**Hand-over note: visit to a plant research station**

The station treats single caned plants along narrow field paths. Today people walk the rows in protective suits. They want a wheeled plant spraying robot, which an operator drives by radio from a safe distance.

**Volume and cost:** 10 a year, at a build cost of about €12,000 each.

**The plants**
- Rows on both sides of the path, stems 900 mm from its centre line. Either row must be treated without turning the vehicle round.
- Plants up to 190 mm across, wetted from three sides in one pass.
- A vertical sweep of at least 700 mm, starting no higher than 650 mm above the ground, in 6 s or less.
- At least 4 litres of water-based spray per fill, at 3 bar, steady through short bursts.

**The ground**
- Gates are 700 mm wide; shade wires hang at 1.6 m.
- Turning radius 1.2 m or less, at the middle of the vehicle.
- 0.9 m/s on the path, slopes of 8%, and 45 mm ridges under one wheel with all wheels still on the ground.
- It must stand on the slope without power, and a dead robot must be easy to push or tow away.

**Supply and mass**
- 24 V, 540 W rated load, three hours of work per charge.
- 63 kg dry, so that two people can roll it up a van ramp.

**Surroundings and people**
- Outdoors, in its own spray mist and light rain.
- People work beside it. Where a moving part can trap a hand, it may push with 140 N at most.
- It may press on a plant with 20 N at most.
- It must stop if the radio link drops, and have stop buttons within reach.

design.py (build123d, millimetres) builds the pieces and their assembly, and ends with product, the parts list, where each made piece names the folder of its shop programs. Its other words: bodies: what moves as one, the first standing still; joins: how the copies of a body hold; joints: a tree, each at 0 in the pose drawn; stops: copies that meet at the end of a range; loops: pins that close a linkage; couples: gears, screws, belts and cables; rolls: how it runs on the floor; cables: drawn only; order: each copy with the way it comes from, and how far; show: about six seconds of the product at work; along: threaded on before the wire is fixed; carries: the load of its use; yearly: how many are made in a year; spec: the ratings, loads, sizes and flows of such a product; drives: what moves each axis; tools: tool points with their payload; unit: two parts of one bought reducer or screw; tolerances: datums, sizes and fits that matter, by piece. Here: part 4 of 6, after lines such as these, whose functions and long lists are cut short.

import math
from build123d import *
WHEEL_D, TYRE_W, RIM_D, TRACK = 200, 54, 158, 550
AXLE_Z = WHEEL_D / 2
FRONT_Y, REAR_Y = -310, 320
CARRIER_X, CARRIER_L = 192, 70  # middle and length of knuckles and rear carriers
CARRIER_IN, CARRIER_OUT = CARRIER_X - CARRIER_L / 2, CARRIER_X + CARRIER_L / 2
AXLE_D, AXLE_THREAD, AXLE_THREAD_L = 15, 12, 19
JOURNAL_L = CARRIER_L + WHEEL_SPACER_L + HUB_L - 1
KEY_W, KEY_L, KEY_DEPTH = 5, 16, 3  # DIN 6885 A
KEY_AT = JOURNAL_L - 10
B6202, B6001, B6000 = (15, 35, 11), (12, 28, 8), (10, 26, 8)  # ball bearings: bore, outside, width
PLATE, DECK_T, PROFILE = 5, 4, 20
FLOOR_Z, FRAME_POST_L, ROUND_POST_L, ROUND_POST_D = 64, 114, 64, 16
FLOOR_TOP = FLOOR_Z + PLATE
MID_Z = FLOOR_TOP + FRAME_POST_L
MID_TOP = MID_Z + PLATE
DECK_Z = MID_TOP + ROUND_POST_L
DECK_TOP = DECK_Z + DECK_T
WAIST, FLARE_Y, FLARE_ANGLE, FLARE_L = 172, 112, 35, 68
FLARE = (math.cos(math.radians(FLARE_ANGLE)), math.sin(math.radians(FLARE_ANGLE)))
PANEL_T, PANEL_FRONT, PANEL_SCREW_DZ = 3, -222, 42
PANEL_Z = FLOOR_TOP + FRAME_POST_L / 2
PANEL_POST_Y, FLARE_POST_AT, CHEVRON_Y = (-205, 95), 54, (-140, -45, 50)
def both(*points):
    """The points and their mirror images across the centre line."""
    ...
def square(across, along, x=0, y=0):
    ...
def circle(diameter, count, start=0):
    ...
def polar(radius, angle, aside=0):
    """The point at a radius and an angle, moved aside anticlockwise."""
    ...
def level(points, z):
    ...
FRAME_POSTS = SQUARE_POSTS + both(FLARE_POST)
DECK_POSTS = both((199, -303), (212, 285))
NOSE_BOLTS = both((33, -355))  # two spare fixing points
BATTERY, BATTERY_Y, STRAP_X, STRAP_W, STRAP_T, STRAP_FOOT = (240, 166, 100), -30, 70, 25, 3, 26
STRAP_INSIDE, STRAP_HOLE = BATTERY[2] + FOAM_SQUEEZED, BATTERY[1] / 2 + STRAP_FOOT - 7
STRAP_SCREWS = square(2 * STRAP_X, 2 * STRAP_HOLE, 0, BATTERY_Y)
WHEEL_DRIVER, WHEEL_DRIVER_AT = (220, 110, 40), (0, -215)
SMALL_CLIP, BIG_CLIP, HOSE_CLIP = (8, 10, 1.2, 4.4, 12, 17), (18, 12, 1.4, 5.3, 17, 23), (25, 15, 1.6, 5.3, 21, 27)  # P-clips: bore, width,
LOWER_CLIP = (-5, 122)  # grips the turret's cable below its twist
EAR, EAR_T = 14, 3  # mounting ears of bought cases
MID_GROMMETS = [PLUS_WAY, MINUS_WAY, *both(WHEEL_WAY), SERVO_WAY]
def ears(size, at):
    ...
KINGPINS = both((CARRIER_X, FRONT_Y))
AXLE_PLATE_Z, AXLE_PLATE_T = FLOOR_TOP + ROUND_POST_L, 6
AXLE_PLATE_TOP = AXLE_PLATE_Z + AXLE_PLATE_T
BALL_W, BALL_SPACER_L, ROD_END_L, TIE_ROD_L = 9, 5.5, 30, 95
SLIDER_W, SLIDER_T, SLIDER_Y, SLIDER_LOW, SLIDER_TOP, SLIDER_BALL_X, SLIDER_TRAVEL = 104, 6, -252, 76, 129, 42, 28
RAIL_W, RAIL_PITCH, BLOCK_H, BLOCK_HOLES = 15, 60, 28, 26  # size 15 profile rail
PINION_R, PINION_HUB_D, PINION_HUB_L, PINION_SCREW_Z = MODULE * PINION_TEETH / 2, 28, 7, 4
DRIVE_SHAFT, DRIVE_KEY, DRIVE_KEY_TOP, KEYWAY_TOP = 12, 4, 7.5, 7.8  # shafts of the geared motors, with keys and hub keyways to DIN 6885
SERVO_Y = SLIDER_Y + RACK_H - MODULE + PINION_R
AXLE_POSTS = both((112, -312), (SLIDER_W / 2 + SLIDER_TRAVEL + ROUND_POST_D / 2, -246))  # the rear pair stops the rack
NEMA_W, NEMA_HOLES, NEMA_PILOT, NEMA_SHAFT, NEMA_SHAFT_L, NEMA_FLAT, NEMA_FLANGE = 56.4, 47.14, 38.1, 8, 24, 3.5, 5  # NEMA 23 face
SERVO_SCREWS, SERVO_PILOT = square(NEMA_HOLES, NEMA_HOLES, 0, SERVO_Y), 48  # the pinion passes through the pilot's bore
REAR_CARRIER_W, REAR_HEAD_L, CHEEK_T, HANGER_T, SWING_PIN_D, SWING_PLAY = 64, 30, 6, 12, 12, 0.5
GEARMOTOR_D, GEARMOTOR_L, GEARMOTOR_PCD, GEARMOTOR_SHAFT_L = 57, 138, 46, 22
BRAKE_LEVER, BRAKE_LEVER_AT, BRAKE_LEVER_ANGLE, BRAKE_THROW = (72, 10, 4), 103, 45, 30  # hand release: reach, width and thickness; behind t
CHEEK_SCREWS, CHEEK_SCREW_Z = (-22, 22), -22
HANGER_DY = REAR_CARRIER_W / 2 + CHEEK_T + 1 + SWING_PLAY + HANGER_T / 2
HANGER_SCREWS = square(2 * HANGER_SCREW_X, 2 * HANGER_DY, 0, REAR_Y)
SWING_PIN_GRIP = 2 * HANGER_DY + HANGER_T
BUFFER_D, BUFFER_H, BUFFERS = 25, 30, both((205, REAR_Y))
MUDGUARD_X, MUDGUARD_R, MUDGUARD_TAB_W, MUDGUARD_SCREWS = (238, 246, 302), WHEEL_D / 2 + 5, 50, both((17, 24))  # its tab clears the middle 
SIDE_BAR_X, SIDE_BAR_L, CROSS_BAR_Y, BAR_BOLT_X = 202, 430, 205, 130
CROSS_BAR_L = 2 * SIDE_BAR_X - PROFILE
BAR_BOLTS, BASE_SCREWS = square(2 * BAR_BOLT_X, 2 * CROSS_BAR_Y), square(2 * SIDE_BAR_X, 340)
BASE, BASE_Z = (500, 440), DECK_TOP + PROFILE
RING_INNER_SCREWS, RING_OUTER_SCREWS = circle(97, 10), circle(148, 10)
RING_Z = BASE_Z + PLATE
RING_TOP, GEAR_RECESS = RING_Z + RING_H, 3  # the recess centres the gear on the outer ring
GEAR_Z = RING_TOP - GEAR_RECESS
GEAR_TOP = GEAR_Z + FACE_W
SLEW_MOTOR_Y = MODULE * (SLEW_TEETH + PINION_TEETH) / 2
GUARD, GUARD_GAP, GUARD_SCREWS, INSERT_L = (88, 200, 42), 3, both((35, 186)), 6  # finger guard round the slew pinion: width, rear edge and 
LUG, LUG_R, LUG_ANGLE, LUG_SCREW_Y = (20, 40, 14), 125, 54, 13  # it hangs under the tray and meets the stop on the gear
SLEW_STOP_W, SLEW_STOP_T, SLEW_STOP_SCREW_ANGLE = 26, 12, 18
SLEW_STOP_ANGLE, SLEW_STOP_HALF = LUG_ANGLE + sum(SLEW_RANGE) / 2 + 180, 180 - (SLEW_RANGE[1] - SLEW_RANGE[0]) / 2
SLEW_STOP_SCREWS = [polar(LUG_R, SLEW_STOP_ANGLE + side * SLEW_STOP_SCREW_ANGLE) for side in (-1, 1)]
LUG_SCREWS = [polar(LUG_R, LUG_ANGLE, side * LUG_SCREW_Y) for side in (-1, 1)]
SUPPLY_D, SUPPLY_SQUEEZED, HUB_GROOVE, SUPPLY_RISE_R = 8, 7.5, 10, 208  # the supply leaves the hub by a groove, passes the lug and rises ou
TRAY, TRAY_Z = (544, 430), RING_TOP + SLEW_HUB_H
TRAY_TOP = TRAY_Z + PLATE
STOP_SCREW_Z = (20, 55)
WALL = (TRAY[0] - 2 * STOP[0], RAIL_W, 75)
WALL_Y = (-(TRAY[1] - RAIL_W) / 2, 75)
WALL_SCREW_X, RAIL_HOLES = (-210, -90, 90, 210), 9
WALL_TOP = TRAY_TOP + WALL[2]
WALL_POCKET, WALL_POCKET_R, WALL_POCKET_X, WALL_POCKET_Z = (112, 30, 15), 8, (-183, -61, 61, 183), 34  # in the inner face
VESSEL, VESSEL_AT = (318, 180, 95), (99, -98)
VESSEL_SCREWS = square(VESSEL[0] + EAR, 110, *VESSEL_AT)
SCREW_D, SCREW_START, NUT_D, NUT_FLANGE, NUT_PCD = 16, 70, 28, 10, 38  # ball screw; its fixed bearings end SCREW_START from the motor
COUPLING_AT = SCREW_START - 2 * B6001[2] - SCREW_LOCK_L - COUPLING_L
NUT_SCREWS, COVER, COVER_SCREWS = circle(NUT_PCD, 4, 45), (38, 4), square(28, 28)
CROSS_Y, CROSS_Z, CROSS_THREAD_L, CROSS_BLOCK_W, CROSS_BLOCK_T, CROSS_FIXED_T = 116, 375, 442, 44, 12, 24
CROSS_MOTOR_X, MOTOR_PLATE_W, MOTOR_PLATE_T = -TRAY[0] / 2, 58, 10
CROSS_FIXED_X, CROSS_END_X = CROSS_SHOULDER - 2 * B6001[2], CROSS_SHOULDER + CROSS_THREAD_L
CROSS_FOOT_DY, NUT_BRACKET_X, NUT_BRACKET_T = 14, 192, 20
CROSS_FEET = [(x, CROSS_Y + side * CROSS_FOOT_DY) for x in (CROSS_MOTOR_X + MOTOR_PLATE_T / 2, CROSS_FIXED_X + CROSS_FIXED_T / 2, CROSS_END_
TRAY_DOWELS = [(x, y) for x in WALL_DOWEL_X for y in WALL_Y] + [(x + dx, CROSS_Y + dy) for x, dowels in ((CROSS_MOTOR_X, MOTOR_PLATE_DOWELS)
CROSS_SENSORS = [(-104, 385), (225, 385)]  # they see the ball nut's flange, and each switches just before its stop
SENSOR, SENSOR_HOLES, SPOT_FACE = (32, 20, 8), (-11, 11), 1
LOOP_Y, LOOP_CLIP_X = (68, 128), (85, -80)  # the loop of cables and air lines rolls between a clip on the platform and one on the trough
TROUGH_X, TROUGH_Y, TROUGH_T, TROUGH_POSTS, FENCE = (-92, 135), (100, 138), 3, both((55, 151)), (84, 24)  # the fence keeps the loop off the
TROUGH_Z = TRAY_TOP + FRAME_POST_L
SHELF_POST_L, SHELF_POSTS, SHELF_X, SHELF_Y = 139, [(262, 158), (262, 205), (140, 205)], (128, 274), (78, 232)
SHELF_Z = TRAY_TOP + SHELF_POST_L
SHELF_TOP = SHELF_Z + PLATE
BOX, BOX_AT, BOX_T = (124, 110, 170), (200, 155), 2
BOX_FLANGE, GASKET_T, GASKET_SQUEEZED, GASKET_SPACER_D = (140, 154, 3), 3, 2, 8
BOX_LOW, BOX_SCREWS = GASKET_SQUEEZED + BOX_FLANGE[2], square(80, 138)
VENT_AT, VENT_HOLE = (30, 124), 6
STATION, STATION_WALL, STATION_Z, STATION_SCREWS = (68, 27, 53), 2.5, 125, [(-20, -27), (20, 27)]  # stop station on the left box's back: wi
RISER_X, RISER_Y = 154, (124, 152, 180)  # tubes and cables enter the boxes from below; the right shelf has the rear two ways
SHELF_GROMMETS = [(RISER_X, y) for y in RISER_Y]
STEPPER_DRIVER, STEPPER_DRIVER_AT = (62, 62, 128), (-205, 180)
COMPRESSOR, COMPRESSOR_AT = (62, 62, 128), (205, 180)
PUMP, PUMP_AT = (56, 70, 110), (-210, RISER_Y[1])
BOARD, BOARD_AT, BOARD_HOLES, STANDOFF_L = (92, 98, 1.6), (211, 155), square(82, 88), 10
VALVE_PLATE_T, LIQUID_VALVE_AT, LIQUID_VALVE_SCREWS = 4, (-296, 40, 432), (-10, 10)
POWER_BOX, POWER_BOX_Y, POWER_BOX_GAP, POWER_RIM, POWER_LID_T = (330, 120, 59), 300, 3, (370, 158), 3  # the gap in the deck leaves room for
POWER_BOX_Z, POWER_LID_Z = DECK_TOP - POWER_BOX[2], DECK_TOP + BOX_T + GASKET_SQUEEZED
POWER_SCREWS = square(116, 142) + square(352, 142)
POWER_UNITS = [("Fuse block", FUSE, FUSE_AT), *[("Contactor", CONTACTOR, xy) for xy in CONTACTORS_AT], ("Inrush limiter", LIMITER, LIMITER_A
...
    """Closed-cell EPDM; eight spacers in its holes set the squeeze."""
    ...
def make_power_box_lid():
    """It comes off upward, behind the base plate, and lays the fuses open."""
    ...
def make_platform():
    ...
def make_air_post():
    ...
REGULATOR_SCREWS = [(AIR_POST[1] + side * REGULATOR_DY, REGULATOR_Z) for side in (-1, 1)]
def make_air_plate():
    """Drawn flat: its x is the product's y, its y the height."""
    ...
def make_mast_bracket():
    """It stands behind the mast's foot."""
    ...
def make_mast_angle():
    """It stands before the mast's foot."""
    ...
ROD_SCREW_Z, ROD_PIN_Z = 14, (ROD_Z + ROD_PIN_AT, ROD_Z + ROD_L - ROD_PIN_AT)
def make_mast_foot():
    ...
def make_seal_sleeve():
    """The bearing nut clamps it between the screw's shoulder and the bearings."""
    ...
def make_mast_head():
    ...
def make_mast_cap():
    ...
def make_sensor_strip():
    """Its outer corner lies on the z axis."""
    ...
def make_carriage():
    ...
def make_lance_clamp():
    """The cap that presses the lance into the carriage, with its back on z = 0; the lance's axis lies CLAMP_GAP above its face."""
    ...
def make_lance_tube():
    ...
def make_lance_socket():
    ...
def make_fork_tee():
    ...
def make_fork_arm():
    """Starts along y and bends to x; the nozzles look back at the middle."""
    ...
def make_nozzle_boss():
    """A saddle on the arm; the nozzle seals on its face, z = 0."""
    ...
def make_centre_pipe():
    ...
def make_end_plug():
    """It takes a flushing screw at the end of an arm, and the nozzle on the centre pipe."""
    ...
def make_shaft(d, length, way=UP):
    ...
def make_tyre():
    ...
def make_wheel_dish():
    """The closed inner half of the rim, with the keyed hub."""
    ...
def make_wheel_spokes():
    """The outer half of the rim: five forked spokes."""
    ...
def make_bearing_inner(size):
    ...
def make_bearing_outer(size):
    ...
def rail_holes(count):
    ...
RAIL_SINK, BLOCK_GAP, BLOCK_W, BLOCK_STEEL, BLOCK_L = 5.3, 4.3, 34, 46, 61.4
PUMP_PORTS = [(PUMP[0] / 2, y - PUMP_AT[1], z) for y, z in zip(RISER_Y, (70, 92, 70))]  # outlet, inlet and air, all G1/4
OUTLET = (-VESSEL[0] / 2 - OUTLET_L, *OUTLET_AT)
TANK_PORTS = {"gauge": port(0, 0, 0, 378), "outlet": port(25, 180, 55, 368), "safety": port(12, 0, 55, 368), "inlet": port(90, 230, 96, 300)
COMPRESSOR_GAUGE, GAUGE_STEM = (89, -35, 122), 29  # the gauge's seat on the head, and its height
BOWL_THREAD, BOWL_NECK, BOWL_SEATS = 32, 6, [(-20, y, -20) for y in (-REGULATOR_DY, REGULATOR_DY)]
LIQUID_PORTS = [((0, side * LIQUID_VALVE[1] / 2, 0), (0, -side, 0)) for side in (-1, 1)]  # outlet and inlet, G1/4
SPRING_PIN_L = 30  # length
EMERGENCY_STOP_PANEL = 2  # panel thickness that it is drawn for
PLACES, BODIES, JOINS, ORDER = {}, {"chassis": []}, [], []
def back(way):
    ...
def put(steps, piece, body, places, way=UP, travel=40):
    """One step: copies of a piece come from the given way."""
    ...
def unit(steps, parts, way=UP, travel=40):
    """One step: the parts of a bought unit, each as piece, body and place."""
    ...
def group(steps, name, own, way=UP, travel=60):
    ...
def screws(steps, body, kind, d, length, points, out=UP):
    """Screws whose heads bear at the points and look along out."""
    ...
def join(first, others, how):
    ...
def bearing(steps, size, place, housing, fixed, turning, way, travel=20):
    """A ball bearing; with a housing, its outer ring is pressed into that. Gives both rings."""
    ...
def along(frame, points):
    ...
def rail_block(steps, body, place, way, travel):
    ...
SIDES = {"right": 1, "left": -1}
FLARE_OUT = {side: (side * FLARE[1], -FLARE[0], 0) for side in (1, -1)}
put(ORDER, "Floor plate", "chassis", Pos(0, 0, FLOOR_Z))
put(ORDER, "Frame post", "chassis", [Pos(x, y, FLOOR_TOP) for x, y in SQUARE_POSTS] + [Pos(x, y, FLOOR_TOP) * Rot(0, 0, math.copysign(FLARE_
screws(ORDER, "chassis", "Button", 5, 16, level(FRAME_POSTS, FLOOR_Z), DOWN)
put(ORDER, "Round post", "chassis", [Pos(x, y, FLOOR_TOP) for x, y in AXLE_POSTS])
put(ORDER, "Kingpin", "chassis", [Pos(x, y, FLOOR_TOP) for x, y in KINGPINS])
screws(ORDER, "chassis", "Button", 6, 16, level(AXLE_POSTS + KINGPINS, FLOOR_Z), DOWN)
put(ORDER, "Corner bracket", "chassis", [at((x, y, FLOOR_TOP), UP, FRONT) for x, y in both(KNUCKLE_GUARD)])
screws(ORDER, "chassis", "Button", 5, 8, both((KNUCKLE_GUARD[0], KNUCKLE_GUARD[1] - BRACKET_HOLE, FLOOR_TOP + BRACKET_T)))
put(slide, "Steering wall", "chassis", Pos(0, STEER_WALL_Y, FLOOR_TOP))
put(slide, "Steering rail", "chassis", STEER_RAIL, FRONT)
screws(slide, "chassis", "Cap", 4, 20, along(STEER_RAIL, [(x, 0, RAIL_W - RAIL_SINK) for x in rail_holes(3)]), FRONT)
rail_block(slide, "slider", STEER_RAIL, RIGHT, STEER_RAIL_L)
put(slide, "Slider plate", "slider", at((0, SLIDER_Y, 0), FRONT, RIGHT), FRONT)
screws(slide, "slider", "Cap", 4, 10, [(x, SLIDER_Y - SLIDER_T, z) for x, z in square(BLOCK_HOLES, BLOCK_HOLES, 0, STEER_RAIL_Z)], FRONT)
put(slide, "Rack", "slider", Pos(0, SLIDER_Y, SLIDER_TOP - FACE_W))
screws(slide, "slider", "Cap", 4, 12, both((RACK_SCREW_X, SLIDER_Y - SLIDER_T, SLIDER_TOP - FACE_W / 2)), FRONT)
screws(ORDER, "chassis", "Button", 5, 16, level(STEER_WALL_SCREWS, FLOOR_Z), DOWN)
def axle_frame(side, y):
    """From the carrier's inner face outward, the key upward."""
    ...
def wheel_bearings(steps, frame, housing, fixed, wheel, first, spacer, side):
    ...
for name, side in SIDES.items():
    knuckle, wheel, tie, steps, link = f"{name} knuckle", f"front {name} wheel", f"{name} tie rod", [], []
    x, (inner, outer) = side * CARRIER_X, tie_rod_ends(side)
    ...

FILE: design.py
put(ORDER, "Kingpin", "chassis", [at((x, y, AXLE_PLATE_Z), DOWN) for x, y in KINGPINS])
put(ORDER, "Axle plate", "chassis", Pos(0, 0, AXLE_PLATE_Z), UP, 60)
screws(ORDER, "chassis", "Button", 6, 16, level(AXLE_POSTS + KINGPINS, AXLE_PLATE_TOP))


def pinion(steps, body, place):
    put(steps, "Pinion", body, place, DOWN, 25)
    screws(steps, body, "Set", 4, 6, along(place, [(DRIVE_KEY_TOP + 6, 0, PINION_SCREW_Z)]), RIGHT)
    screws(steps, body, "Set", 4, 6, along(place, [(0, DRIVE_SHAFT / 2 + 6, PINION_SCREW_Z)]), FRONT)


servo, SERVO = [], at((0, SERVO_Y, AXLE_PLATE_TOP), DOWN, RIGHT)
unit(servo, [("Steering servo", "chassis", SERVO), ("Steering servo shaft", "steering pinion", SERVO)])
pinion(servo, "steering pinion", at((0, SERVO_Y, SLIDER_TOP + PINION_HUB_L), DOWN, RIGHT))
group(ORDER, "servo", servo, UP, 70)
screws(ORDER, "chassis", "Cap", 5, 10, level(SERVO_SCREWS, AXLE_PLATE_TOP + NEMA_FLANGE))

# ---- Battery, side panels and middle plate
put(ORDER, "Corner bracket", "chassis", [at((side * BATTERY_STOP_X, BATTERY_Y, FLOOR_TOP), UP, (side, 0, 0)) for side in SIDES.values()])
screws(ORDER, "chassis", "Button", 5, 8, level(BATTERY_STOP_SCREWS, FLOOR_TOP + BRACKET_T))
put(ORDER, "Battery", "chassis", Pos(0, BATTERY_Y, FLOOR_TOP), UP, 120)
for name, side in SIDES.items():
    steps, place = [], Pos(side * STRAP_X, BATTERY_Y, FLOOR_TOP)
    strap, = put(steps, "Battery strap", "chassis", place)
    join(strap, put(steps, "Foam pad", "chassis", place * Pos(0, 0, STRAP_INSIDE), DOWN, 20), "glue")
    group(ORDER, f"{name} strap", steps, UP, 120)
screws(ORDER, "chassis", "Button", 5, 8, level(STRAP_SCREWS, FLOOR_TOP + STRAP_T))
for side in SIDES.values():
    flat = [(side * WAIST, y, PANEL_Z + dz) for y in PANEL_POST_Y for dz in (-PANEL_SCREW_DZ, PANEL_SCREW_DZ)]
    flared = [(side * (WAIST + FLARE_POST_AT * FLARE[0]), FLARE_Y + FLARE_POST_AT * FLARE[1], PANEL_Z + dz) for dz in (-PANEL_SCREW_DZ, PANEL_SCREW_DZ)]
    for points, out in ((flat, (side, 0, 0)), (flared, FLARE_OUT[side])):
        for row in (points[::2], points[1::2]):
            put(ORDER, "Slot nut", "chassis", [at(Vector(p) - Vector(out) * PANEL_T, out, UP) for p in row], UP, FRAME_POST_L)
    put(ORDER, "Side panel", "chassis", Pos(0, 0, PANEL_Z) * Rot(0, 90 - 90 * side, 0), UP, 120)
    screws(ORDER, "chassis", "Button", 5, 8, flat, (side, 0, 0))
    screws(ORDER, "chassis", "Button", 5, 8, flared, FLARE_OUT[side])

middle = []
put(middle, "Middle plate", "chassis", Pos(0, 0, MID_Z))
put(middle, "Grommet", "chassis", [Pos(x, y, MID_Z) for x, y in MID_GROMMETS], UP, 12)
put(middle, "Round post", "chassis", [Pos(x, y, MID_TOP) for x, y in DECK_POSTS])
screws(middle, "chassis", "Button", 6, 16, level(DECK_POSTS, MID_Z), DOWN)
put(middle, "Swing hanger", "chassis", [at((0, REAR_Y + dy + HANGER_T / 2, AXLE_Z), FRONT, RIGHT) for dy in (-HANGER_DY, HANGER_DY)], DOWN)
screws(middle, "chassis", "Cap", 6, 16, level(HANGER_SCREWS, MID_TOP))
put(middle, "Swing buffer", "chassis", [Pos(x, y, MID_Z) for x, y in BUFFERS], DOWN)
screws(middle, "chassis", "Button", 6, 12, level(BUFFERS, MID_TOP))
put(middle, "Washer M5", "chassis", [Pos(x, y, MID_TOP) for x, y in NOSE_BOLTS], UP, 10)
screws(middle, "chassis", "Cap", 5, 6, level(NOSE_BOLTS, MID_TOP + 1))
group(ORDER, "middle plate", middle, UP, 120)
screws(ORDER, "chassis", "Countersunk", 5, 16, level(FRAME_POSTS, MID_TOP))

# ---- Rear axle
axle = []
for name, side in SIDES.items():
    wheel, steps, frame = f"rear {name} wheel", [], axle_frame(side, REAR_Y)
    upright = at((side * CARRIER_IN, REAR_Y, AXLE_Z), (side, 0, 0), (0, side, 0))
    housing, = put(steps, "Rear carrier", "rear axle", upright)
    wheel_bearings(steps, frame, housing, "rear axle", wheel, REAR_HEAD_L, "Rear bearing spacer", side)
    put(steps, "Rear axle", wheel, frame, (-side, 0, 0), AXLE_TIP + 5)
    lever = at((side * (CARRIER_IN - BRAKE_LEVER_AT), REAR_Y, AXLE_Z), (side, 0, 0), (0, *polar(1, BRAKE_LEVER_ANGLE)))
    unit(steps, [("Wheel motor", "rear axle", upright), ("Wheel motor shaft", wheel, frame), ("Brake lever", f"{name} brake lever", lever)], (-side, 0, 0))
    screws(steps, "rear axle", "Cap", 5, 80, along(upright, level(circle(GEARMOTOR_PCD, 4), CARRIER_L)), (side, 0, 0))
    group(axle, f"{name} drive", steps, UP, 70)
for way in (FRONT, BACK):
    steps, face = [], REAR_Y + way[1] * (REAR_CARRIER_W / 2 + CHEEK_T)
    cheek, = put(steps, "Swing cheek", "rear axle", at((0, face - way[1] * CHEEK_T, AXLE_Z), way, (-way[1], 0, 0)))
    join(cheek, put(steps, "Swing bush", "rear axle", at((0, face, AXLE_Z), way), way, 15), "press")
    group(axle, "front cheek" if way == FRONT else "rear cheek", steps, way, 20)
    screws(axle, "rear axle", "Button", 6, 16, both(*[(CARRIER_X + x, face, AXLE_Z + CHEEK_SCREW_Z) for x in CHEEK_SCREWS]), way)
group(ORDER, "rear axle", axle, DOWN, 80)
SWING_FRAME = at((0, REAR_Y + SWING_PIN_GRIP / 2, AXLE_Z), FRONT, UP)
put(ORDER, "Swing pin", "chassis", SWING_FRAME, BACK, SWING_PIN_GRIP + 10)
join("Swing pin-1", put(ORDER, "E-clip 9", "chassis", SWING_FRAME * Pos(0, 0, PIN_GROOVE), DOWN, 25), "snap")

# ---- Mudguards of the driven wheels
for side in SIDES.values():
    out, points = (side, 0, 0), [(REAR_Y + y, AXLE_Z + z) for y, z in MUDGUARD_SCREWS]
    put(ORDER, "Mudguard spacer", "rear axle", [at((side * CARRIER_OUT, *p), out) for p in points], out, 90)
    put(ORDER, "Mudguard", "rear axle", Pos(0, REAR_Y, AXLE_Z) * Rot(0, 0, 90 - 90 * side), out, 80)
    screws(ORDER, "rear axle", "Button", 5, 25, [(side * (MUDGUARD_X[0] + PANEL_T), *p) for p in points], out)

# ---- Wheels
for end, y in (("front", FRONT_Y), ("rear", REAR_Y)):
    for name, side in SIDES.items():
        wheel, frame, out = f"{end} {name} wheel", axle_frame(side, y), (side, 0, 0)
        middle_of_wheel = frame * Pos(0, 0, TRACK / 2 - CARRIER_IN)
        put(ORDER, "Wheel spacer", wheel, frame * Pos(0, 0, CARRIER_L), out, 90)
        put(ORDER, "Key", wheel, frame * at((AXLE_D / 2 - KEY_DEPTH, 0, KEY_AT), RIGHT, UP), UP, 15)
        unit(ORDER, [(piece, wheel, middle_of_wheel) for piece in ("Wheel dish", "Wheel spokes", "Tyre")], out, 70)
        put(ORDER, "Washer M12", wheel, frame * Pos(0, 0, JOURNAL_L + 1), out, 25)
        put(ORDER, "Lock nut M12", wheel, frame * Pos(0, 0, JOURNAL_L + 3.5), out, 25)


def eared(steps, body, piece, size, xy, z):
    put(steps, piece, body, Pos(*xy, z), UP, size[2] + 10)
    screws(steps, body, "Cap", 4, 8, level(ears(size, xy), z + EAR_T))


def clip(steps, body, size, point, leg, out=UP):
    """A P-clip under a cable at point, its leg toward leg."""
    thread, place = int(size[3]), at(point, out, leg)
    put(steps, f"P-clip {size[0]}", body, place, out, 35)
    screws(steps, body, "Button", thread, 8, along(place, [(size[4], 0, 2 * size[2])]), out)


def push_in(steps, body, mouth, way):
    unit(steps, [(piece, body, at(mouth, way)) for piece in ("Liquid fitting", "Liquid fitting collar")], way, 15)


# ---- Wheel driver, deck with power box, and base frame
eared(ORDER, "chassis", "Wheel driver", WHEEL_DRIVER, WHEEL_DRIVER_AT, MID_TOP)
clip(ORDER, "chassis", SMALL_CLIP, (*LOWER_CLIP, MID_TOP), BACK)
deck, tub, floor, controls = [], [], [], []
POWER, POWER_FRONT, POWER_FLOOR = Pos(0, POWER_BOX_Y, 0), POWER_BOX_Y - POWER_BOX[1] / 2, POWER_BOX_Z + BOX_T
rim, = put(tub, "Power box rim", "chassis", POWER * Pos(0, 0, DECK_TOP))
walls, = put(tub, "Power box shell", "chassis", POWER * Pos(0, 0, POWER_BOX_Z), DOWN)
sheet, = put(floor, "Power box floor", "chassis", POWER * Pos(0, 0, POWER_BOX_Z))
join(sheet, put(floor, "Clinch nut M4", "chassis", [POWER * at(p, DOWN) for p in level(POWER_EARS, POWER_BOX_Z)], DOWN, 10), "press")  # the screws' thread locker seals them
group(tub, "power box floor", floor, DOWN, POWER_BOX[2] + 5)
join(rim, [walls, sheet], "weld")
join(walls, [sheet], "weld")
plate, = put(deck, "Deck", "chassis", Pos(0, 0, DECK_Z))
join(plate, put(deck, "Clinch nut M4", "chassis", [POWER * at(p, DOWN) for p in level(POWER_SCREWS, DECK_Z)], DOWN, 10), "press")
group(deck, "power box", tub, UP, POWER_BOX[2] + 10)
join(walls, put(deck, "Box vent", "chassis", at((POWER_VENT_AT[0], POWER_FRONT, POWER_BOX_Z + POWER_VENT_AT[1]), FRONT), FRONT, 10), "snap")
for x in GLAND_X:
    entry = at((x, POWER_FRONT, POWER_FLOOR + SOCKET_Z), FRONT, UP)
    unit(deck, [(piece, "chassis", entry) for piece in ("Cable gland", "Gland seal", "Gland dome nut")], FRONT, 12)
    put(deck, "Gland nut", "chassis", entry, BACK, 12)
for piece, size, (x, y) in POWER_UNITS:
    eared(deck, "chassis", piece, size, (x, POWER_BOX_Y + y), POWER_FLOOR)
group(ORDER, "deck", deck)
screws(ORDER, "chassis", "Button", 6, 16, level(DECK_POSTS[:2], DECK_TOP))
put(ORDER, "Tow eye", "chassis", [at((x, y, DECK_TOP), UP, BACK) for x, y in DECK_POSTS[2:]], UP, 15)
POWER_LID = POWER * Pos(0, 0, POWER_LID_Z + POWER_LID_T)
STOP_BUTTON_AT = POWER_LID * Pos(*STOP_AT) * Rot(0, 0, 90)
put(controls, "Power box lid", "chassis", POWER * Pos(0, 0, POWER_LID_Z))
unit(controls, [("Stop button", "chassis", STOP_BUTTON_AT), ("Stop button head", "chassis", STOP_BUTTON_AT)])
put(controls, "Stop button nut", "chassis", STOP_BUTTON_AT * Pos(0, 0, EMERGENCY_STOP_PANEL - POWER_LID_T), DOWN)
put(controls, "Stop button contacts", "chassis", STOP_BUTTON_AT, DOWN)
for piece, xy in (("Isolator", ISOLATOR_AT), ("Start button", START_AT), ("Charging socket", SOCKET_AT)):
    put(controls, piece, "chassis", POWER_LID * Pos(*xy))
    put(controls, "Panel nut", "chassis", POWER * at((*xy, POWER_LID_Z), DOWN), DOWN)
put(ORDER, "Power box gasket", "chassis", POWER * Pos(0, 0, DECK_TOP + BOX_T))
put(ORDER, "Gasket spacer", "chassis", [POWER * Pos(x, y, DECK_TOP + BOX_T) for x, y in POWER_SCREWS], UP, 10)
group(ORDER, "power box lid", controls)
screws(ORDER, "chassis", "Button", 4, 16, along(POWER_LID, level(POWER_SCREWS, 0)))

base, BAR_Z = [], DECK_TOP + PROFILE / 2
put(base, "Cross bar", "chassis", [at((-CROSS_BAR_L / 2, y, BAR_Z), RIGHT, UP) for y in (-CROSS_BAR_Y, CROSS_BAR_Y)])
put(base, "Side bar", "chassis", [at((x, -SIDE_BAR_L / 2, BAR_Z), BACK, RIGHT) for x in (-SIDE_BAR_X, SIDE_BAR_X)])
for side in SIDES.values():
    screws(base, "chassis", "Button", 5, 30, [(side * (SIDE_BAR_X + PROFILE / 2), y, BAR_Z) for y in (-CROSS_BAR_Y, CROSS_BAR_Y)], (side, 0, 0))
for way in (FRONT, BACK):
    put(base, "Slot nut", "chassis", [at((x, y, BASE_Z), UP, BACK) for x, y in BASE_SCREWS if y * way[1] > 0], way, 60)
put(base, "Base plate", "chassis", Pos(0, 0, BASE_Z))
screws(base, "chassis", "Cap", 5, 10, level(BASE_SCREWS, RING_Z))
group(ORDER, "base frame", base)
screws(ORDER, "chassis", "Button", 5, 40, level(BAR_BOLTS, RING_Z))
put(ORDER, "Lock nut M5", "chassis", [at((x, y, DECK_Z), DOWN) for x, y in BAR_BOLTS], DOWN, 12)

# ---- Turntable
unit(ORDER, [("Slewing ring outer", "chassis", Pos(0, 0, RING_Z)), ("Slewing ring inner", "turret", Pos(0, 0, RING_Z))])
put(ORDER, "Slew gear", "chassis", Pos(0, 0, GEAR_Z))
screws(ORDER, "chassis", "Cap", 5, 35, level(RING_OUTER_SCREWS, GEAR_TOP))
slew_stop, SLEW_STOP = [], Pos(0, 0, GEAR_TOP) * Rot(0, 0, SLEW_STOP_ANGLE)
holder, = put(slew_stop, "Slew stop", "chassis", SLEW_STOP)
for side in SIDES.values():
    face = at((*polar(LUG_R, side * SLEW_STOP_HALF, -side * SLEW_STOP_FACE), SLEW_STOP_T / 2), (*polar(0, side * SLEW_STOP_HALF, -side), 0))
    join(holder, put(slew_stop, "Slew pad", "chassis", SLEW_STOP * face, (*polar(0, SLEW_STOP_ANGLE + side * SLEW_STOP_HALF, side), 0), 10), "glue")
group(ORDER, "slew stop", slew_stop)
screws(ORDER, "chassis", "Countersunk", 5, 20, level(SLEW_STOP_SCREWS, GEAR_TOP + SLEW_STOP_T))
put(ORDER, "Slew hub", "turret", Pos(0, 0, RING_TOP) * Rot(0, 0, LUG_ANGLE))


def screw_drive(steps, frame, fixed, turning, moving, screw, nut, travel, way, sleeved=False):
    """A ball screw in its fixed bearings, which the cover shuts in; the frame's origin is the motor's face."""
    first = SCREW_START - 2 * B6001[2]
    for z in (first + B6001[2], first):
        bearing(steps, 6001, frame * Pos(0, 0, z), None, fixed, turning, back(way), 25)
    put(steps, "Bearing cover", fixed, frame * Pos(0, 0, first - COVER[1]), back(way))
    screws(steps, fixed, "Cap", 4, 12, along(frame, level(COVER_SCREWS, first - COVER[1])), back(way))
    if sleeved:
        put(steps, "Seal sleeve", turning, frame * Pos(0, 0, SCREW_START), way, 30)
    shaft, _ = unit(steps, [(screw, turning, frame * Pos(0, 0, SCREW_START)), (screw.replace("screw", "nut"), moving, nut)], way, travel)
    put(steps, "Bearing nut", turning, frame * Pos(0, 0, first - 10), back(way))
    coupling, = put(steps, "Coupling", turning, frame * Pos(0, 0, COUPLING_AT), back(way))
    join(coupling, [shaft], "clamp")
    return coupling


def far_bearing(steps, piece, end, fixed, turning, way):
    """The bearing is pressed into its housing aside; the housing then slides onto the journal, which floats in it."""
    own = []
    housing, = put(own, piece, fixed, end)
    bearing(own, 6000, end, housing, fixed, turning, back(way))
    group(steps, piece.lower(), own, way, 40)
    return housing


def cross_frame(x):
    return at((x, CROSS_Y, CROSS_Z), RIGHT, BACK)


def limit_switches(steps, piece, body, places, way):
    put(steps, piece, body, places, way, 15)
    screws(steps, body, "Button", 3, 10, [p for place in places for p in along(place, [(x, 0, SENSOR[2] - SPOT_FACE) for x in SENSOR_HOLES])], way)


# ---- Tray with walls, rails and cross drive
tray, cross, CROSS = [], [], cross_frame(CROSS_MOTOR_X)
plate, = put(tray, "Tray", "turret", Pos(0, 0, TRAY_Z))

join(plate, put(tray, "Dowel", "turret", [Pos(x, y, TRAY_Z) for x, y in TRAY_DOWELS], DOWN, 15), "press")
put(tray, "Grommet", "turret", Pos(*polar(SUPPLY_RISE_R, LUG_ANGLE), TRAY_Z), UP, 12)
put(tray, "Slew lug", "turret", Pos(*polar(LUG_R, LUG_ANGLE), TRAY_Z - LUG[2]) * Rot(0, 0, LUG_ANGLE), DOWN)
screws(tray, "turret", "Countersunk", 5, 16, level(LUG_SCREWS, TRAY_TOP))
for piece, y in zip(("Front wall", "Rear wall"), WALL_Y):
    put(tray, piece, "turret", Pos(0, y, TRAY_TOP))
    put(tray, "Cross rail", "turret", Pos(0, y, WALL_TOP))
    screws(tray, "turret", "Cap", 4, 16, [(x, y, WALL_TOP + RAIL_W - RAIL_SINK) for x in rail_holes(RAIL_HOLES)])
    for x in BLOCK_X:
        rail_block(tray, "platform", Pos(x, y, WALL_TOP), RIGHT, WALL[0] / 2 - x + 40)
screws(tray, "turret", "Countersunk", 5, 16, [(x, y, TRAY_Z) for x in WALL_SCREW_X for y in WALL_Y], DOWN)
put(tray, "Rail stop", "turret", [Pos(x, y, TRAY_TOP) for x in (WALL[0] / 2, -TRAY[0] / 2) for y in WALL_Y], UP, 110)
put(tray, "Valve plate", "turret", at((-TRAY[0] / 2 - VALVE_PLATE_T, 0, 0), RIGHT, BACK), LEFT)
screws(tray, "turret", "Button", 5, 20, [(TRAY[0] / 2, y, TRAY_TOP + z) for y in WALL_Y for z in STOP_SCREW_Z], RIGHT)
screws(tray, "turret", "Button", 5, 20, [(-TRAY[0] / 2, WALL_Y[0], TRAY_TOP + z) for z in STOP_SCREW_Z], LEFT)
screws(tray, "turret", "Button", 5, 25, [(-TRAY[0] / 2 - VALVE_PLATE_T, WALL_Y[1], TRAY_TOP + z) for z in STOP_SCREW_Z], LEFT)
REAR_FACE = WALL_Y[1] + WALL[1] / 2
limit_switches(tray, "Limit switch", "turret", [at((x, REAR_FACE, z), BACK, RIGHT) for x, z in CROSS_SENSORS], BACK)
SUCTION_AT = Vector(-RISER_X, REAR_FACE - PLATE, TRAY_TOP + WALL_POCKET_Z)
put(tray, "Grommet", "turret", at(SUCTION_AT, BACK), BACK, 12)

put(cross, "Cross fixed block", "turret", cross_frame(CROSS_FIXED_X))
CROSS_NUT = cross_frame(NUT_BRACKET_X + NUT_BRACKET_T)
put(cross, "Nut bracket", "platform", cross_frame(NUT_BRACKET_X))
coupling = screw_drive(cross, CROSS, "turret", "cross screw", "platform", "Cross screw", CROSS_NUT, CROSS_THREAD_L + 50, RIGHT)
screws(cross, "platform", "Cap", 5, 20, along(CROSS_NUT, level(NUT_SCREWS, NUT_FLANGE)), RIGHT)
far_bearing(cross, "Cross end block", cross_frame(CROSS_END_X), "turret", "cross screw", RIGHT)
group(tray, "cross drive", cross, UP, 110)
put(tray, "Cross motor plate", "turret", CROSS, UP, 110)
screws(tray, "turret", "Button", 5, 16, level(CROSS_FEET[2:], TRAY_Z), DOWN)
screws(tray, "turret", "Button", 4, 16, level(CROSS_FEET[:2], TRAY_Z), DOWN)
join(coupling, unit(tray, [("Cross motor", "turret", CROSS), ("Cross motor shaft", "cross screw", CROSS)], LEFT)[1:], "clamp")
screws(tray, "turret", "Cap", 5, 14, along(CROSS, level(square(NEMA_HOLES, NEMA_HOLES), -NEMA_FLANGE)), LEFT)

SLEW = at((0, SLEW_MOTOR_Y, TRAY_TOP), DOWN, RIGHT)
unit(tray, [("Slew motor", "turret", SLEW * Rot(0, 0, 90)), ("Slew motor shaft", "slew pinion", SLEW)])
screws(tray, "turret", "Cap", 5, 10, level(square(NEMA_HOLES, NEMA_HOLES, 0, SLEW_MOTOR_Y), TRAY_TOP + NEMA_FLANGE))
pinion(tray, "slew pinion", at((0, SLEW_MOTOR_Y, GEAR_TOP + PINION_HUB_L), DOWN, RIGHT))
guard = []
holder, = put(guard, "Pinion guard", "turret", Pos(0, 0, TRAY_Z - GUARD[2]))
join(holder, put(guard, "Insert", "turret", [Pos(x, y, TRAY_Z) for x, y in GUARD_SCREWS], UP, 10), "press")
group(tray, "guard", guard, DOWN, 30)
screws(tray, "turret", "Button", 4, 10, level(GUARD_SCREWS, TRAY_TOP))
put(tray, "Shelf post", "turret", [Pos(x, y, TRAY_TOP) for x, y in both(*SHELF_POSTS)], UP, 110)
put(tray, "Frame post", "turret", [Pos(x, y, TRAY_TOP) for x, y in TROUGH_POSTS], UP, 110)
screws(tray, "turret", "Countersunk", 5, 16, level(both(*SHELF_POSTS) + TROUGH_POSTS, TRAY_Z), DOWN)
group(ORDER, "tray", tray)
screws(ORDER, "turret", "Countersunk", 5, 40, level(RING_INNER_SCREWS, TRAY_TOP))

# ---- Liquid tank, liquid valves, driver and compressor
put(ORDER, "Liquid tank", "turret", Pos(*VESSEL_AT, TRAY_TOP), UP, 120)
screws(ORDER, "turret", "Cap", 4, 8, level(VESSEL_SCREWS, TRAY_TOP + EAR_T))
VESSEL_OUT = Vector(*VESSEL_AT, TRAY_TOP) + OUTLET
push_in(ORDER, "turret", VESSEL_OUT, LEFT)


def hand_valve(steps, body, handle, mouth, way):
    frame = at(mouth, way, UP)
    unit(steps, [("Hand valve", body, frame), ("Hand valve handle", handle, frame)], way, 15)
    put(steps, "Hose tail", body, frame * Pos(0, 0, VALVE_L), way, 15)


unit(ORDER, [(piece, "turret", Pos(*LIQUID_VALVE_AT)) for piece in ("Liquid valve", "Liquid valve coil")], LEFT)
screws(ORDER, "turret", "Button", 5, 10, [(-TRAY[0] / 2, LIQUID_VALVE_AT[1] + y, LIQUID_VALVE_AT[2]) for y in LIQUID_VALVE_SCREWS], RIGHT)
LIQUID_OUT, LIQUID_IN = (Vector(LIQUID_VALVE_AT) + mouth for mouth, _ in LIQUID_PORTS)
push_in(ORDER, "turret", LIQUID_IN, BACK)
hand_valve(ORDER, "turret", "tray valve", LIQUID_OUT, FRONT)
eared(ORDER, "turret", "Stepper driver", STEPPER_DRIVER, STEPPER_DRIVER_AT, TRAY_TOP)
eared(ORDER, "turret", "Compressor", COMPRESSOR, COMPRESSOR_AT, TRAY_TOP)
SMALL_GAUGE = Pos(*COMPRESSOR_AT, TRAY_TOP) * Pos(COMPRESSOR_GAUGE)
case, dial = unit(ORDER, [("Compressor gauge", "turret", SMALL_GAUGE), ("Compressor dial", "turret", SMALL_GAUGE * at((0, -9, GAUGE_STEM), FRONT, RIGHT))], UP, 15)
join(case, [dial], "glue")  # the dial is part of the gauge as sold

# ---- Mast
mast, carriage, (MAST_X, MAST_Y), LIFT = [], [], MAST_AT, Pos(*MAST_AT, PLATFORM_Z)
RODS, LIFT_NUT = [(MAST_X + x, MAST_Y) for x in (-ROD_X, ROD_X)], at((*MAST_AT, CARRIAGE_Z), DOWN, RIGHT)


def fix_rods(holder, pin_z, screw_z):
    join(holder, put(mast, "Spring pin", "platform", [at((x, y - SPRING_PIN_L / 2, pin_z), FRONT, DOWN) for x, y in RODS], FRONT, MAST_DEEP), "press")
    for side in SIDES.values():
        screws(mast, "platform", "Set", 5, 8, [(MAST_X + side * (ROD_X + ROD_D / 2 + 8), MAST_Y, screw_z)], (side, 0, 0))


def on_foot(way, out, x):
    """Two points in the row of the brackets' screws, so far outside the foot's front or back."""
    return [(MAST_X + side * x, MAST_Y + way[1] * (MAST_DEEP / 2 + out), FOOT_Z + MAST_SCREW_Z) for side in (-1, 1)]


foot, = put(mast, "Mast foot", "platform", Pos(*MAST_AT, FOOT_Z))
for way in (FRONT, BACK):
    join(foot, put(mast, "Dowel", "platform", [at(p, back(way)) for p in on_foot(way, MAST_DOWEL_OUT, MAST_DOWEL_X)], way, 15), "press")
join(foot, put(mast, "Shaft seal", "platform", at((*MAST_AT, FOOT_Z + FOOT_H), DOWN), UP, 15), "press")  # packed with grease
coupling = screw_drive(mast, LIFT, "platform", "lift screw", "carriage", "Lift screw", LIFT_NUT, 90, UP, sleeved=True)
rods = put(mast, "Guide rod", "platform", [Pos(*xy, ROD_Z) for xy in RODS], UP, 50)
fix_rods(foot, ROD_PIN_Z[0], FOOT_Z + ROD_SCREW_Z)
for guide, xy in zip(rods, RODS):
    join(guide, put(mast, "Lift buffer", "platform", Pos(*xy, FOOT_Z + FOOT_H), UP, ROD_L), "press")
housing, = put(carriage, "Carriage", "carriage", Pos(*MAST_AT, CARRIAGE_Z))
join(housing, put(carriage, "Ball bush", "carriage", [Pos(*xy, CARRIAGE_Z) for xy in RODS], DOWN, 65), "glue")  # retaining compound: a press fit would tighten the balls
join(housing, put(carriage, "Magnet", "carriage", at((MAST_X + MAGNET_X, MAST_Y + CARRIAGE[1] / 2, CARRIAGE_Z + CARRIAGE[2] / 2), FRONT), BACK, 10), "glue")  # south pole outward
group(mast, "carriage", carriage, UP, 450)
screws(mast, "carriage", "Cap", 5, 20, along(LIFT_NUT, level(NUT_SCREWS, NUT_FLANGE)), DOWN)
head = far_bearing(mast, "Mast head", Pos(*MAST_AT, HEAD_Z), "platform", "lift screw", UP)
fix_rods(head, ROD_PIN_Z[1], HEAD_Z + HEAD_H / 2)
join(head, put(mast, "Lift pad", "platform", [Pos(x, y + 16, HEAD_Z) for x, y in RODS], DOWN, 10), "glue")
put(mast, "Mast cap", "platform", Pos(*MAST_AT, HEAD_Z + HEAD_H))
screws(mast, "platform", "Countersunk", 4, 16, [(MAST_X + x, MAST_Y + y, HEAD_Z + HEAD_H + CAP_T) for x, y in CAP_SCREWS])
for piece, way in (("Mast angle", FRONT), ("Mast bracket", BACK)):
    put(mast, piece, "platform", at((MAST_X, MAST_Y + way[1] * MAST_DEEP / 2, PLATFORM_TOP), way, (-way[1], 0, 0)), way, 20)
    screws(mast, "platform", "Button", 5, 16, on_foot(way, MAST_BRACKET_T, MAST_SCREW_X), way)
STRIP_X, strip = MAST_X + MAST_W / 2 + STRIP[2], []
put(strip, "Sensor strip", "platform", Pos(STRIP_X, MAST_Y + STRIP_Y, FOOT_Z + STRIP_LOW) * Rot(0, 0, 180))
limit_switches(strip, "Lift switch", "platform", [at((STRIP_X - LIFT_SENSOR_X, MAST_Y + STRIP_Y - STRIP[2], z), FRONT, UP) for z in LIFT_SENSOR_Z], FRONT)
group(mast, "sensor strip", strip, RIGHT, 30)
screws(mast, "platform", "Button", 4, 10, [(STRIP_X, MAST_Y + STRIP_SCREW_Y, z) for z in STRIP_SCREW_Z], RIGHT)

# ---- Platform with mast, lift motor and air set
platform, air = [], []
plate, = put(platform, "Platform", "platform", Pos(0, 0, PLATFORM_Z))
join(plate, put(platform, "Dowel", "platform", [Pos(x, y, PLATFORM_Z) for x, y in MAST_DOWELS], DOWN, 15), "press")
group(platform, "mast", mast, UP, 30)
screws(platform, "platform", "Cap", 5, 14, level(MAST_FRONT_SCREWS, PLATFORM_TOP + MAST_BRACKET_T))
screws(platform, "platform", "Countersunk", 4, 16, level(MAST_REAR_SCREWS, PLATFORM_Z), DOWN)
LOOP_FEET = (PLATFORM_TOP, TROUGH_Z + TROUGH_T)
clip(platform, "platform", BIG_CLIP, (LOOP_CLIP_X[0], LOOP_Y[0], LOOP_FEET[0]), FRONT)
put(platform, "Platform grommet", "platform", Pos(*LIFT_CABLE_AT, PLATFORM_Z), UP, 12)
join(coupling, unit(platform, [("Lift motor", "platform", LIFT * Rot(0, 0, 90)), ("Lift motor shaft", "lift screw", LIFT)], DOWN)[1:], "clamp")
screws(platform, "platform", "Cap", 5, 10, level(square(NEMA_HOLES, NEMA_HOLES, *MAST_AT), PLATFORM_Z - NEMA_FLANGE), DOWN)
put(platform, "Air post", "platform", Pos(*AIR_POST, PLATFORM_TOP))
screws(platform, "platform", "Countersunk", 5, 16, [(*AIR_POST, PLATFORM_Z)], DOWN)
POST_FACE = AIR_POST[0] + PROFILE / 2
put(platform, "Slot nut", "platform", at((POST_FACE, AIR_POST[1], PLATFORM_TOP + BRACKET_HOLE), RIGHT, UP), UP, AIR_POST_L)
put(platform, "Corner bracket", "platform", Pos(POST_FACE, AIR_POST[1], PLATFORM_TOP), RIGHT)
screws(platform, "platform", "Button", 5, 8, [(POST_FACE + BRACKET_T, AIR_POST[1], PLATFORM_TOP + BRACKET_HOLE)], RIGHT)
screws(platform, "platform", "Button", 5, 8, [(POST_FACE + BRACKET_HOLE, AIR_POST[1], PLATFORM_TOP + BRACKET_T)])
for z in AIR_PLATE_SCREW_Z:
    put(platform, "Slot nut", "platform", at((AIR_PLATE_X + AIR_PLATE_T, AIR_POST[1], z), LEFT, UP), UP, AIR_POST_L)
REGULATOR, AIR_VALVE = Pos(AIR_PLATE_X, AIR_POST[1], REGULATOR_Z), Pos(AIR_PLATE_X, *AIR_VALVE_AT)
put(air, "Air plate", "platform", at((AIR_PLATE_X, 0, 0), RIGHT, BACK))
unit(air, [("Regulator", "platform", REGULATOR), ("Regulator ring", "platform", REGULATOR * Pos(-20, REGULATOR_DY, 24)), ("Regulator dial", "platform", REGULATOR * at((-65, REGULATOR_DY, 0), LEFT, FRONT)),
           *[("Regulator bowl", "platform", REGULATOR * Pos(mouth)) for mouth in BOWL_SEATS]], LEFT)
join("Regulator-1", ["Regulator ring-1"], "press")  # lock ring and dial are parts of the regulator as sold
join("Regulator-1", ["Regulator dial-1"], "glue")
screws(air, "platform", "Button", 5, 8, [(AIR_PLATE_X + AIR_PLATE_T, y, z) for y, z in REGULATOR_SCREWS], RIGHT)
unit(air, [("Air valve", "platform", AIR_VALVE), ("Air valve coil", "platform", AIR_VALVE)], LEFT)
screws(air, "platform", "Cap", 3, 20, along(AIR_VALVE, [(SPOT_FACE - 18, 9, z) for z in AIR_VALVE_SCREWS]), LEFT)
put(air, "Shut-off valve", "platform", Pos(AIR_PLATE_X + AIR_PLATE_T, *SHUT_OFF_AT), RIGHT)
screws(air, "platform", "Cap", 3, 20, [(AIR_PLATE_X + AIR_PLATE_T + 18 - SPOT_FACE, SHUT_OFF_AT[0], SHUT_OFF_AT[1] + z) for z in SHUT_OFF_SCREWS], RIGHT)
clip(air, "platform", HOSE_CLIP, (AIR_PLATE_X, *HOSE_CLIP_AT), FRONT, LEFT)
group(platform, "air set", air, LEFT)
screws(platform, "platform", "Button", 5, 8, [(AIR_PLATE_X, AIR_POST[1], z) for z in AIR_PLATE_SCREW_Z], LEFT)
group(ORDER, "platform", platform, UP, 180)
screws(ORDER, "platform", "Countersunk", 4, 10, level(REAR_BLOCK_SCREWS, PLATFORM_TOP))
screws(ORDER, "platform", "Button", 4, 10, level(FRONT_BLOCK_SCREWS, PLATFORM_TOP))
screws(ORDER, "platform", "Button", 5, 16, level(NUT_BRACKET_SCREWS, PLATFORM_TOP))
put(ORDER, "Loop trough", "turret", Pos(0, 0, TROUGH_Z))
screws(ORDER, "turret", "Button", 5, 16, level(TROUGH_POSTS, LOOP_FEET[1]))
clip(ORDER, "turret", BIG_CLIP, (LOOP_CLIP_X[1], LOOP_Y[1], LOOP_FEET[1]), BACK)

# ---- Lance and fork, silver-soldered and then screwed together
lance, fork = [], []


def on_lance(x, way=RIGHT):
    return at((x, LANCE_Y, LANCE_Z), way)


tube, = put(lance, "Lance tube", "carriage", on_lance(LANCE_START))
join(tube, put(lance, "Lance socket", "carriage", on_lance(LANCE_ROOT), LEFT, 15) + put(lance, "Lance socket", "carriage", on_lance(LANCE_TIP, LEFT), RIGHT, 15), "solder")
tee, = put(fork, "Fork tee", "carriage", Pos(TEE_X, LANCE_Y, LANCE_Z))
FORK_ARMS, FORK_REACH = {side: Pos(TEE_X + TEE_CROSS, LANCE_Y + side * FORK_ROOT, LANCE_Z) * Rot(90 - 90 * side, 0, 0) for side in SIDES.values()}, FORK_LEG + FORK_R
NOZZLE_SEATS, ARM_END, PIPE_X = [(FORK_R + x, FORK_REACH - BOSS_RISE, 0) for x in NOZZLE_AT], FORK_R + FORK_STRAIGHT, TEE_X + TEE[0] - TEE_GRIP
for side, frame in FORK_ARMS.items():
    arm, = put(fork, "Fork arm", "carriage", frame, (0, side, 0), 15)
    join(tee, [arm], "solder")
    join(arm, put(fork, "End plug", "carriage", frame * at((ARM_END, FORK_REACH, 0), LEFT), RIGHT, 10), "solder")
    join(arm, put(fork, "Nozzle boss", "carriage", [frame * at(p, BACK, RIGHT) for p in NOZZLE_SEATS], (0, -side, 0), 10), "solder")
pipe, = put(fork, "Centre pipe", "carriage", on_lance(PIPE_X), RIGHT, 15)
join(tee, [pipe], "solder")
join(pipe, put(fork, "End plug", "carriage", on_lance(PIPE_X + CENTRE_PIPE_L, LEFT), RIGHT, 10), "solder")
CENTRE_SEAT = PIPE_X + CENTRE_PIPE_L + PLUG_HEAD  # the flux is flushed out before the nozzles and the flushing screws go in
put(fork, "Nozzle", "carriage", on_lance(CENTRE_SEAT), RIGHT, 12)
for side, frame in FORK_ARMS.items():
    put(fork, "Nozzle", "carriage", [frame * at(p, FRONT, RIGHT) for p in NOZZLE_SEATS], (0, -side, 0), 10)
    put(fork, "Sealing washer", "carriage", frame * at((ARM_END + PLUG_HEAD, FORK_REACH, 0), RIGHT), RIGHT, 10)
    screws(fork, "carriage", "Button", NOZZLE_THREAD, 8, along(frame, [(ARM_END + PLUG_HEAD + 1, FORK_REACH, 0)]), RIGHT)
unit(lance, [(piece, "carriage", on_lance(LANCE_TIP)) for piece in ("Union", "Union nut")], RIGHT, 15)
group(lance, "fork", fork, RIGHT, 15)
hand_valve(lance, "carriage", "lance valve", (LANCE_ROOT, LANCE_Y, LANCE_Z), LEFT)
group(ORDER, "lance", lance, FRONT, 30)
CLAMP_BACK = LANCE_Y - CLAMP_GAP - CLAMP[2]
cap = put(ORDER, "Lance clamp", "carriage", at((MAST_X, CLAMP_BACK, LANCE_Z), BACK, RIGHT), FRONT)
screws(ORDER, "carriage", "Button", 4, 20, [(MAST_X + x, CLAMP_BACK, LANCE_Z + z) for x, z in CLAMP_SCREWS], FRONT)
join(tube, cap, "clamp")

# ---- Air tank
tank, TANK = [], Pos(*TANK_AT, PLATFORM_TOP)
PORT = {name: TANK * at(*mouth) for name, mouth in TANK_PORTS.items()}
put(tank, "Air tank", "platform", TANK)
GAUGE = TANK * Pos(TANK_PORTS["gauge"][0]) * Rot(0, 0, 90)
unit(tank, [*[(f"Tank gauge {part}", "platform", GAUGE) for part in ("stem", "case", "dial")], ("Tank gauge pointer", "pointer", GAUGE)], UP, 15)
join("Tank gauge case-1", ["Tank gauge dial-1"], "glue")  # the dial is part of the gauge as sold
unit(tank, [(piece, "platform", PORT["outlet"]) for piece in ("Push-in fitting", "Push-in collar")], TANK_PORTS["outlet"][1], 15)
SAFETY = TANK * at(*TANK_PORTS["safety"], x_dir=BACK) * Rot(0, 0, -90)
unit(tank, [("Safety valve", "platform", SAFETY), ("Safety valve ring", "platform", SAFETY * Pos(-13, 0, 30))], TANK_PORTS["safety"][1], 15)
join("Safety valve-1", ["Safety valve ring-1"], "press")  # the pull ring hangs on the valve's stem as sold
for piece, name in (("Check valve", "inlet"), ("Pressure switch", "switch")):
    put(tank, piece, "platform", PORT[name], TANK_PORTS[name][1], 15)
unit(tank, [(piece, "platform", TANK * at(*TANK_PORTS["drain"], RIGHT)) for piece in ("Drain cock", "Drain cock lever")], DOWN, 15)
join("Drain cock-1", ["Drain cock lever-1"], "press")  # the lever is part of the cock as sold
group(ORDER, "air tank", tank, UP, 30)
screws(ORDER, "platform", "Cap", 6, 10, level(TANK_SCREWS, PLATFORM_TOP + TANK_FOOT_T))

# ---- Shelves and boxes
put(ORDER, "Left shelf", "turret", Pos(0, 0, SHELF_Z))
put(ORDER, "Right shelf", "turret", Pos(0, 0, SHELF_Z), BACK, 160)
screws(ORDER, "turret", "Countersunk", 5, 16, level(both(*SHELF_POSTS), SHELF_TOP))
put(ORDER, "Grommet", "turret", [Pos(-x, y, SHELF_Z) for x, y in SHELF_GROMMETS], UP, 12)
for piece, xy in zip(("Supply grommet", "Loom grommet"), SHELF_GROMMETS[1:]):
    join("Right shelf-1", put(ORDER, piece, "turret", Pos(*xy, SHELF_Z), UP, 12), "snap")
eared(ORDER, "turret", "Pump", PUMP, PUMP_AT, SHELF_TOP)
ELBOWS = [Pos(*PUMP_AT, SHELF_TOP) * at(mouth, RIGHT, DOWN) for mouth in PUMP_PORTS]
for place in ELBOWS:
    unit(ORDER, [(f"Elbow {part}", "turret", place) for part in ("stud", "body", "collar")], RIGHT, 12)
BOARD_POINTS, BOARD_Z = [(BOARD_AT[0] + x, BOARD_AT[1] + y) for x, y in BOARD_HOLES], SHELF_TOP + STANDOFF_L
put(ORDER, "Standoff", "turret", [Pos(x, y, SHELF_TOP) for x, y in BOARD_POINTS], UP, 10)
put(ORDER, "Controller board", "turret", Pos(*BOARD_AT, BOARD_Z))
screws(ORDER, "turret", "Cap", 3, 6, level(BOARD_POINTS, BOARD_Z + BOARD[2]))
BOXES = {name: Pos(side * BOX_AT[0], BOX_AT[1], SHELF_TOP) for name, side in SIDES.items()}
BOX_BACKS = {name: place * at((0, BOX[1] / 2, STATION_Z), BACK, LEFT) for name, place in BOXES.items()}
for name, place in BOXES.items():  # the pump's spent air leaves the left box downward, round its tubes
    box, lid = [], []
    flange, = put(box, "Box flange", "turret", place * Pos(0, 0, GASKET_SQUEEZED))
    walls, = put(box, "Box shell", "turret", place)
    sheet, = put(lid, "Box lid", "turret", place)
    join(sheet, put(lid, "Clinch nut M4", "turret", [BOX_BACKS[name] * at((x, y, -BOX_T), DOWN) for x, y in STATION_SCREWS], FRONT, 10), "press")
    group(box, f"{name} lid", lid, UP, BOX[2] + 5)
    join(flange, [walls, sheet], "weld")
    join(walls, [sheet], "weld")
    join(walls, put(box, "Box vent", "turret", place * at((VENT_AT[0], -BOX[1] / 2, VENT_AT[1]), FRONT), FRONT, 10), "snap")
    put(ORDER, "Box gasket", "turret", place, UP, 130)
    put(ORDER, "Gasket spacer", "turret", [place * Pos(x, y) for x, y in BOX_SCREWS], UP, 10)
    group(ORDER, f"{name} box", box, UP, 130)
    screws(ORDER, "turret", "Button", 4, 10, along(place, level(BOX_SCREWS, BOX_LOW)))
for name, piece in (("right", "Radio receiver"), ("left", "Stop station")):
    put(ORDER, piece, "turret", BOX_BACKS[name], BACK, 15)
    screws(ORDER, "turret", "Button", 4, 8, along(BOX_BACKS[name], level(STATION_SCREWS, STATION_WALL)), BACK)
STATION_TOP = BOX_BACKS["left"] * Pos(0, 0, STATION[2])
unit(ORDER, [("Stop station lid", "turret", BOX_BACKS["left"]), ("Stop station collar", "turret", STATION_TOP), ("Stop station head", "turret", STATION_TOP)], BACK, 20)

def copies(piece, shape):
    return [place * shape for place in PLACES[piece]]


if __name__ == "__main__":
    assembly = Compound(children=[
        *copies("Floor plate", make_floor_plate()),  # Floor plate
        *copies("Middle plate", make_middle_plate()),  # Middle plate
        *copies("Deck", make_deck()),  # Deck
        *copies("Round post", make_round_post()),  # Round post
        *copies("Axle plate", make_axle_plate()),  # Axle plate
        *copies("Knuckle", make_knuckle()),  # Knuckle
        *copies("Steering arm", make_steering_arm()),  # Steering arm
        *copies("Steering wall", make_steering_wall()),  # Steering wall
        *copies("Slider plate", make_slider_plate()),  # Slider plate
        *copies("Wheel spacer", make_wheel_spacer()),  # Wheel spacer
        *copies("Rear carrier", make_rear_carrier()),  # Rear carrier
        *copies("Swing cheek", make_swing_cheek()),  # Swing cheek
        *copies("Swing hanger", make_swing_hanger()),  # Swing hanger
        *copies("Base plate", make_base_plate()),  # Base plate
        *copies("Slew gear", make_slew_gear()),  # Slew gear
        *copies("Slew hub", make_slew_hub()),  # Slew hub
        *copies("Slew stop", make_slew_stop()),  # Slew stop
        *copies("Slew lug", make_slew_lug()),  # Slew lug
        *copies("Tray", make_tray()),  # Tray
        *copies("Front wall", make_front_wall()),  # Front wall
        *copies("Rear wall", make_rear_wall()),  # Rear wall
        *copies("Rail stop", make_rail_stop()),  # Rail stop
        *copies("Cross fixed block", make_cross_fixed_block()),  # Cross fixed block
        *copies("Cross end block", make_cross_end_block()),  # Cross end block
        *copies("Cross motor plate", make_cross_motor_plate()),  # Cross motor plate
        *copies("Nut bracket", make_nut_bracket()),  # Nut bracket
        *copies("Bearing cover", make_bearing_cover()),  # Bearing cover
        *copies("Left shelf", make_left_shelf()),  # Left shelf
        *copies("Right shelf", make_right_shelf()),  # Right shelf
        *copies("Valve plate", make_valve_plate()),  # Valve plate
        *copies("Platform", make_platform()),  # Platform
        *copies("Air plate", make_air_plate()),  # Air plate
        *copies("Mast foot", make_mast_foot()),  # Mast foot
        *copies("Mast head", make_mast_head()),  # Mast head
        *copies("Mast cap", make_mast_cap()),  # Mast cap
        *copies("Mast bracket", make_mast_bracket()),  # Mast bracket
        *copies("Carriage", make_carriage()),  # Carriage
        *copies("Frame post", make_frame_post()),  # Frame post
        *copies("Cross bar", make_cross_bar()),  # Cross bar
        *copies("Side bar", make_side_bar()),  # Side bar
        *copies("Shelf post", make_shelf_post()),  # Shelf post
        *copies("Air post", make_air_post()),  # Air post
        *copies("Sensor strip", make_sensor_strip()),  # Sensor strip
        *copies("Side panel", make_side_panel()),  # Side panel
        *copies("Battery strap", make_battery_strap()),  # Battery strap
        *copies("Box shell", make_box_shell()),  # Box shell
        *copies("Box lid", make_box_lid()),  # Box lid
        *copies("Box flange", make_box_flange()),  # Box flange
        *copies("Box gasket", make_box_gasket()),  # Box gasket
        *copies("Loop trough", make_loop_trough()),  # Loop trough
        *copies("Kingpin", make_kingpin()),  # Kingpin
        *copies("Ball spacer", make_ball_spacer()),  # Ball spacer
        *copies("Front bearing spacer", make_front_bearing_spacer()),  # Front bearing spacer
        *copies("Rear bearing spacer", make_rear_bearing_spacer()),  # Rear bearing spacer
        *copies("Front axle", make_front_axle()),  # Front axle
        *copies("Rear axle", make_rear_axle()),  # Rear axle
        *copies("Swing pin", make_swing_pin()),  # Swing pin
        *copies("Lance tube", make_lance_tube()),  # Lance tube
        *copies("Lance socket", make_lance_socket()),  # Lance socket
        *copies("Fork tee", make_fork_tee()),  # Fork tee
        *copies("Fork arm", make_fork_arm()),  # Fork arm
        *copies("Centre pipe", make_centre_pipe()),  # Centre pipe
        *copies("End plug", make_end_plug()),  # End plug
        *copies("Nozzle boss", make_nozzle_boss()),  # Nozzle boss
        *copies("Rack", make_rack()),  # Rack
        *copies("Pinion", make_pinion()),  # Pinion
        *copies("Lance clamp", make_lance_clamp()),  # Lance clamp
        *copies("Pinion guard", make_pinion_guard()),  # Pinion guard
        *copies("Controller board", make_controller_board()),  # Controller board
        *copies("Mast angle", make_mast_angle()),  # Mast angle
        *copies("Seal sleeve", make_seal_sleeve()),  # Seal sleeve
        *copies("Power box shell", make_power_box_shell()),  # Power box shell
        *copies("Power box floor", make_power_box_floor()),  # Power box floor
        *copies("Power box rim", make_power_box_rim()),  # Power box rim
        *copies("Power box gasket", make_power_box_gasket()),  # Power box gasket
        *copies("Power box lid", make_power_box_lid()),  # Power box lid
        *copies("Mudguard", make_mudguard()),  # Mudguard
        *copies("Mudguard spacer", make_mudguard_spacer()),  # Mudguard spacer
        *copies("Tyre", make_tyre()),  # Tyre
        *copies("Wheel dish", make_wheel_dish()),  # Wheel dish
        *copies("Wheel spokes", make_wheel_spokes()),  # Wheel spokes
        *copies("Bearing 6202 outer ring", make_bearing_outer(B6202)),  # Bearing 6202 outer ring
        *copies("Bearing 6202 inner ring", make_bearing_inner(B6202)),  # Bearing 6202 inner ring
        *copies("Bearing 6001 outer ring", make_bearing_outer(B6001)),  # Bearing 6001 outer ring
        *copies("Bearing 6001 inner ring", make_bearing_inner(B6001)),  # Bearing 6001 inner ring
        *copies("Bearing 6000 outer ring", make_bearing_outer(B6000)),  # Bearing 6000 outer ring
        *copies("Bearing 6000 inner ring", make_bearing_inner(B6000)),  # Bearing 6000 inner ring
        *copies("Tie rod", make_shaft(6, TIE_ROD_L, DOWN)),  # Tie rod
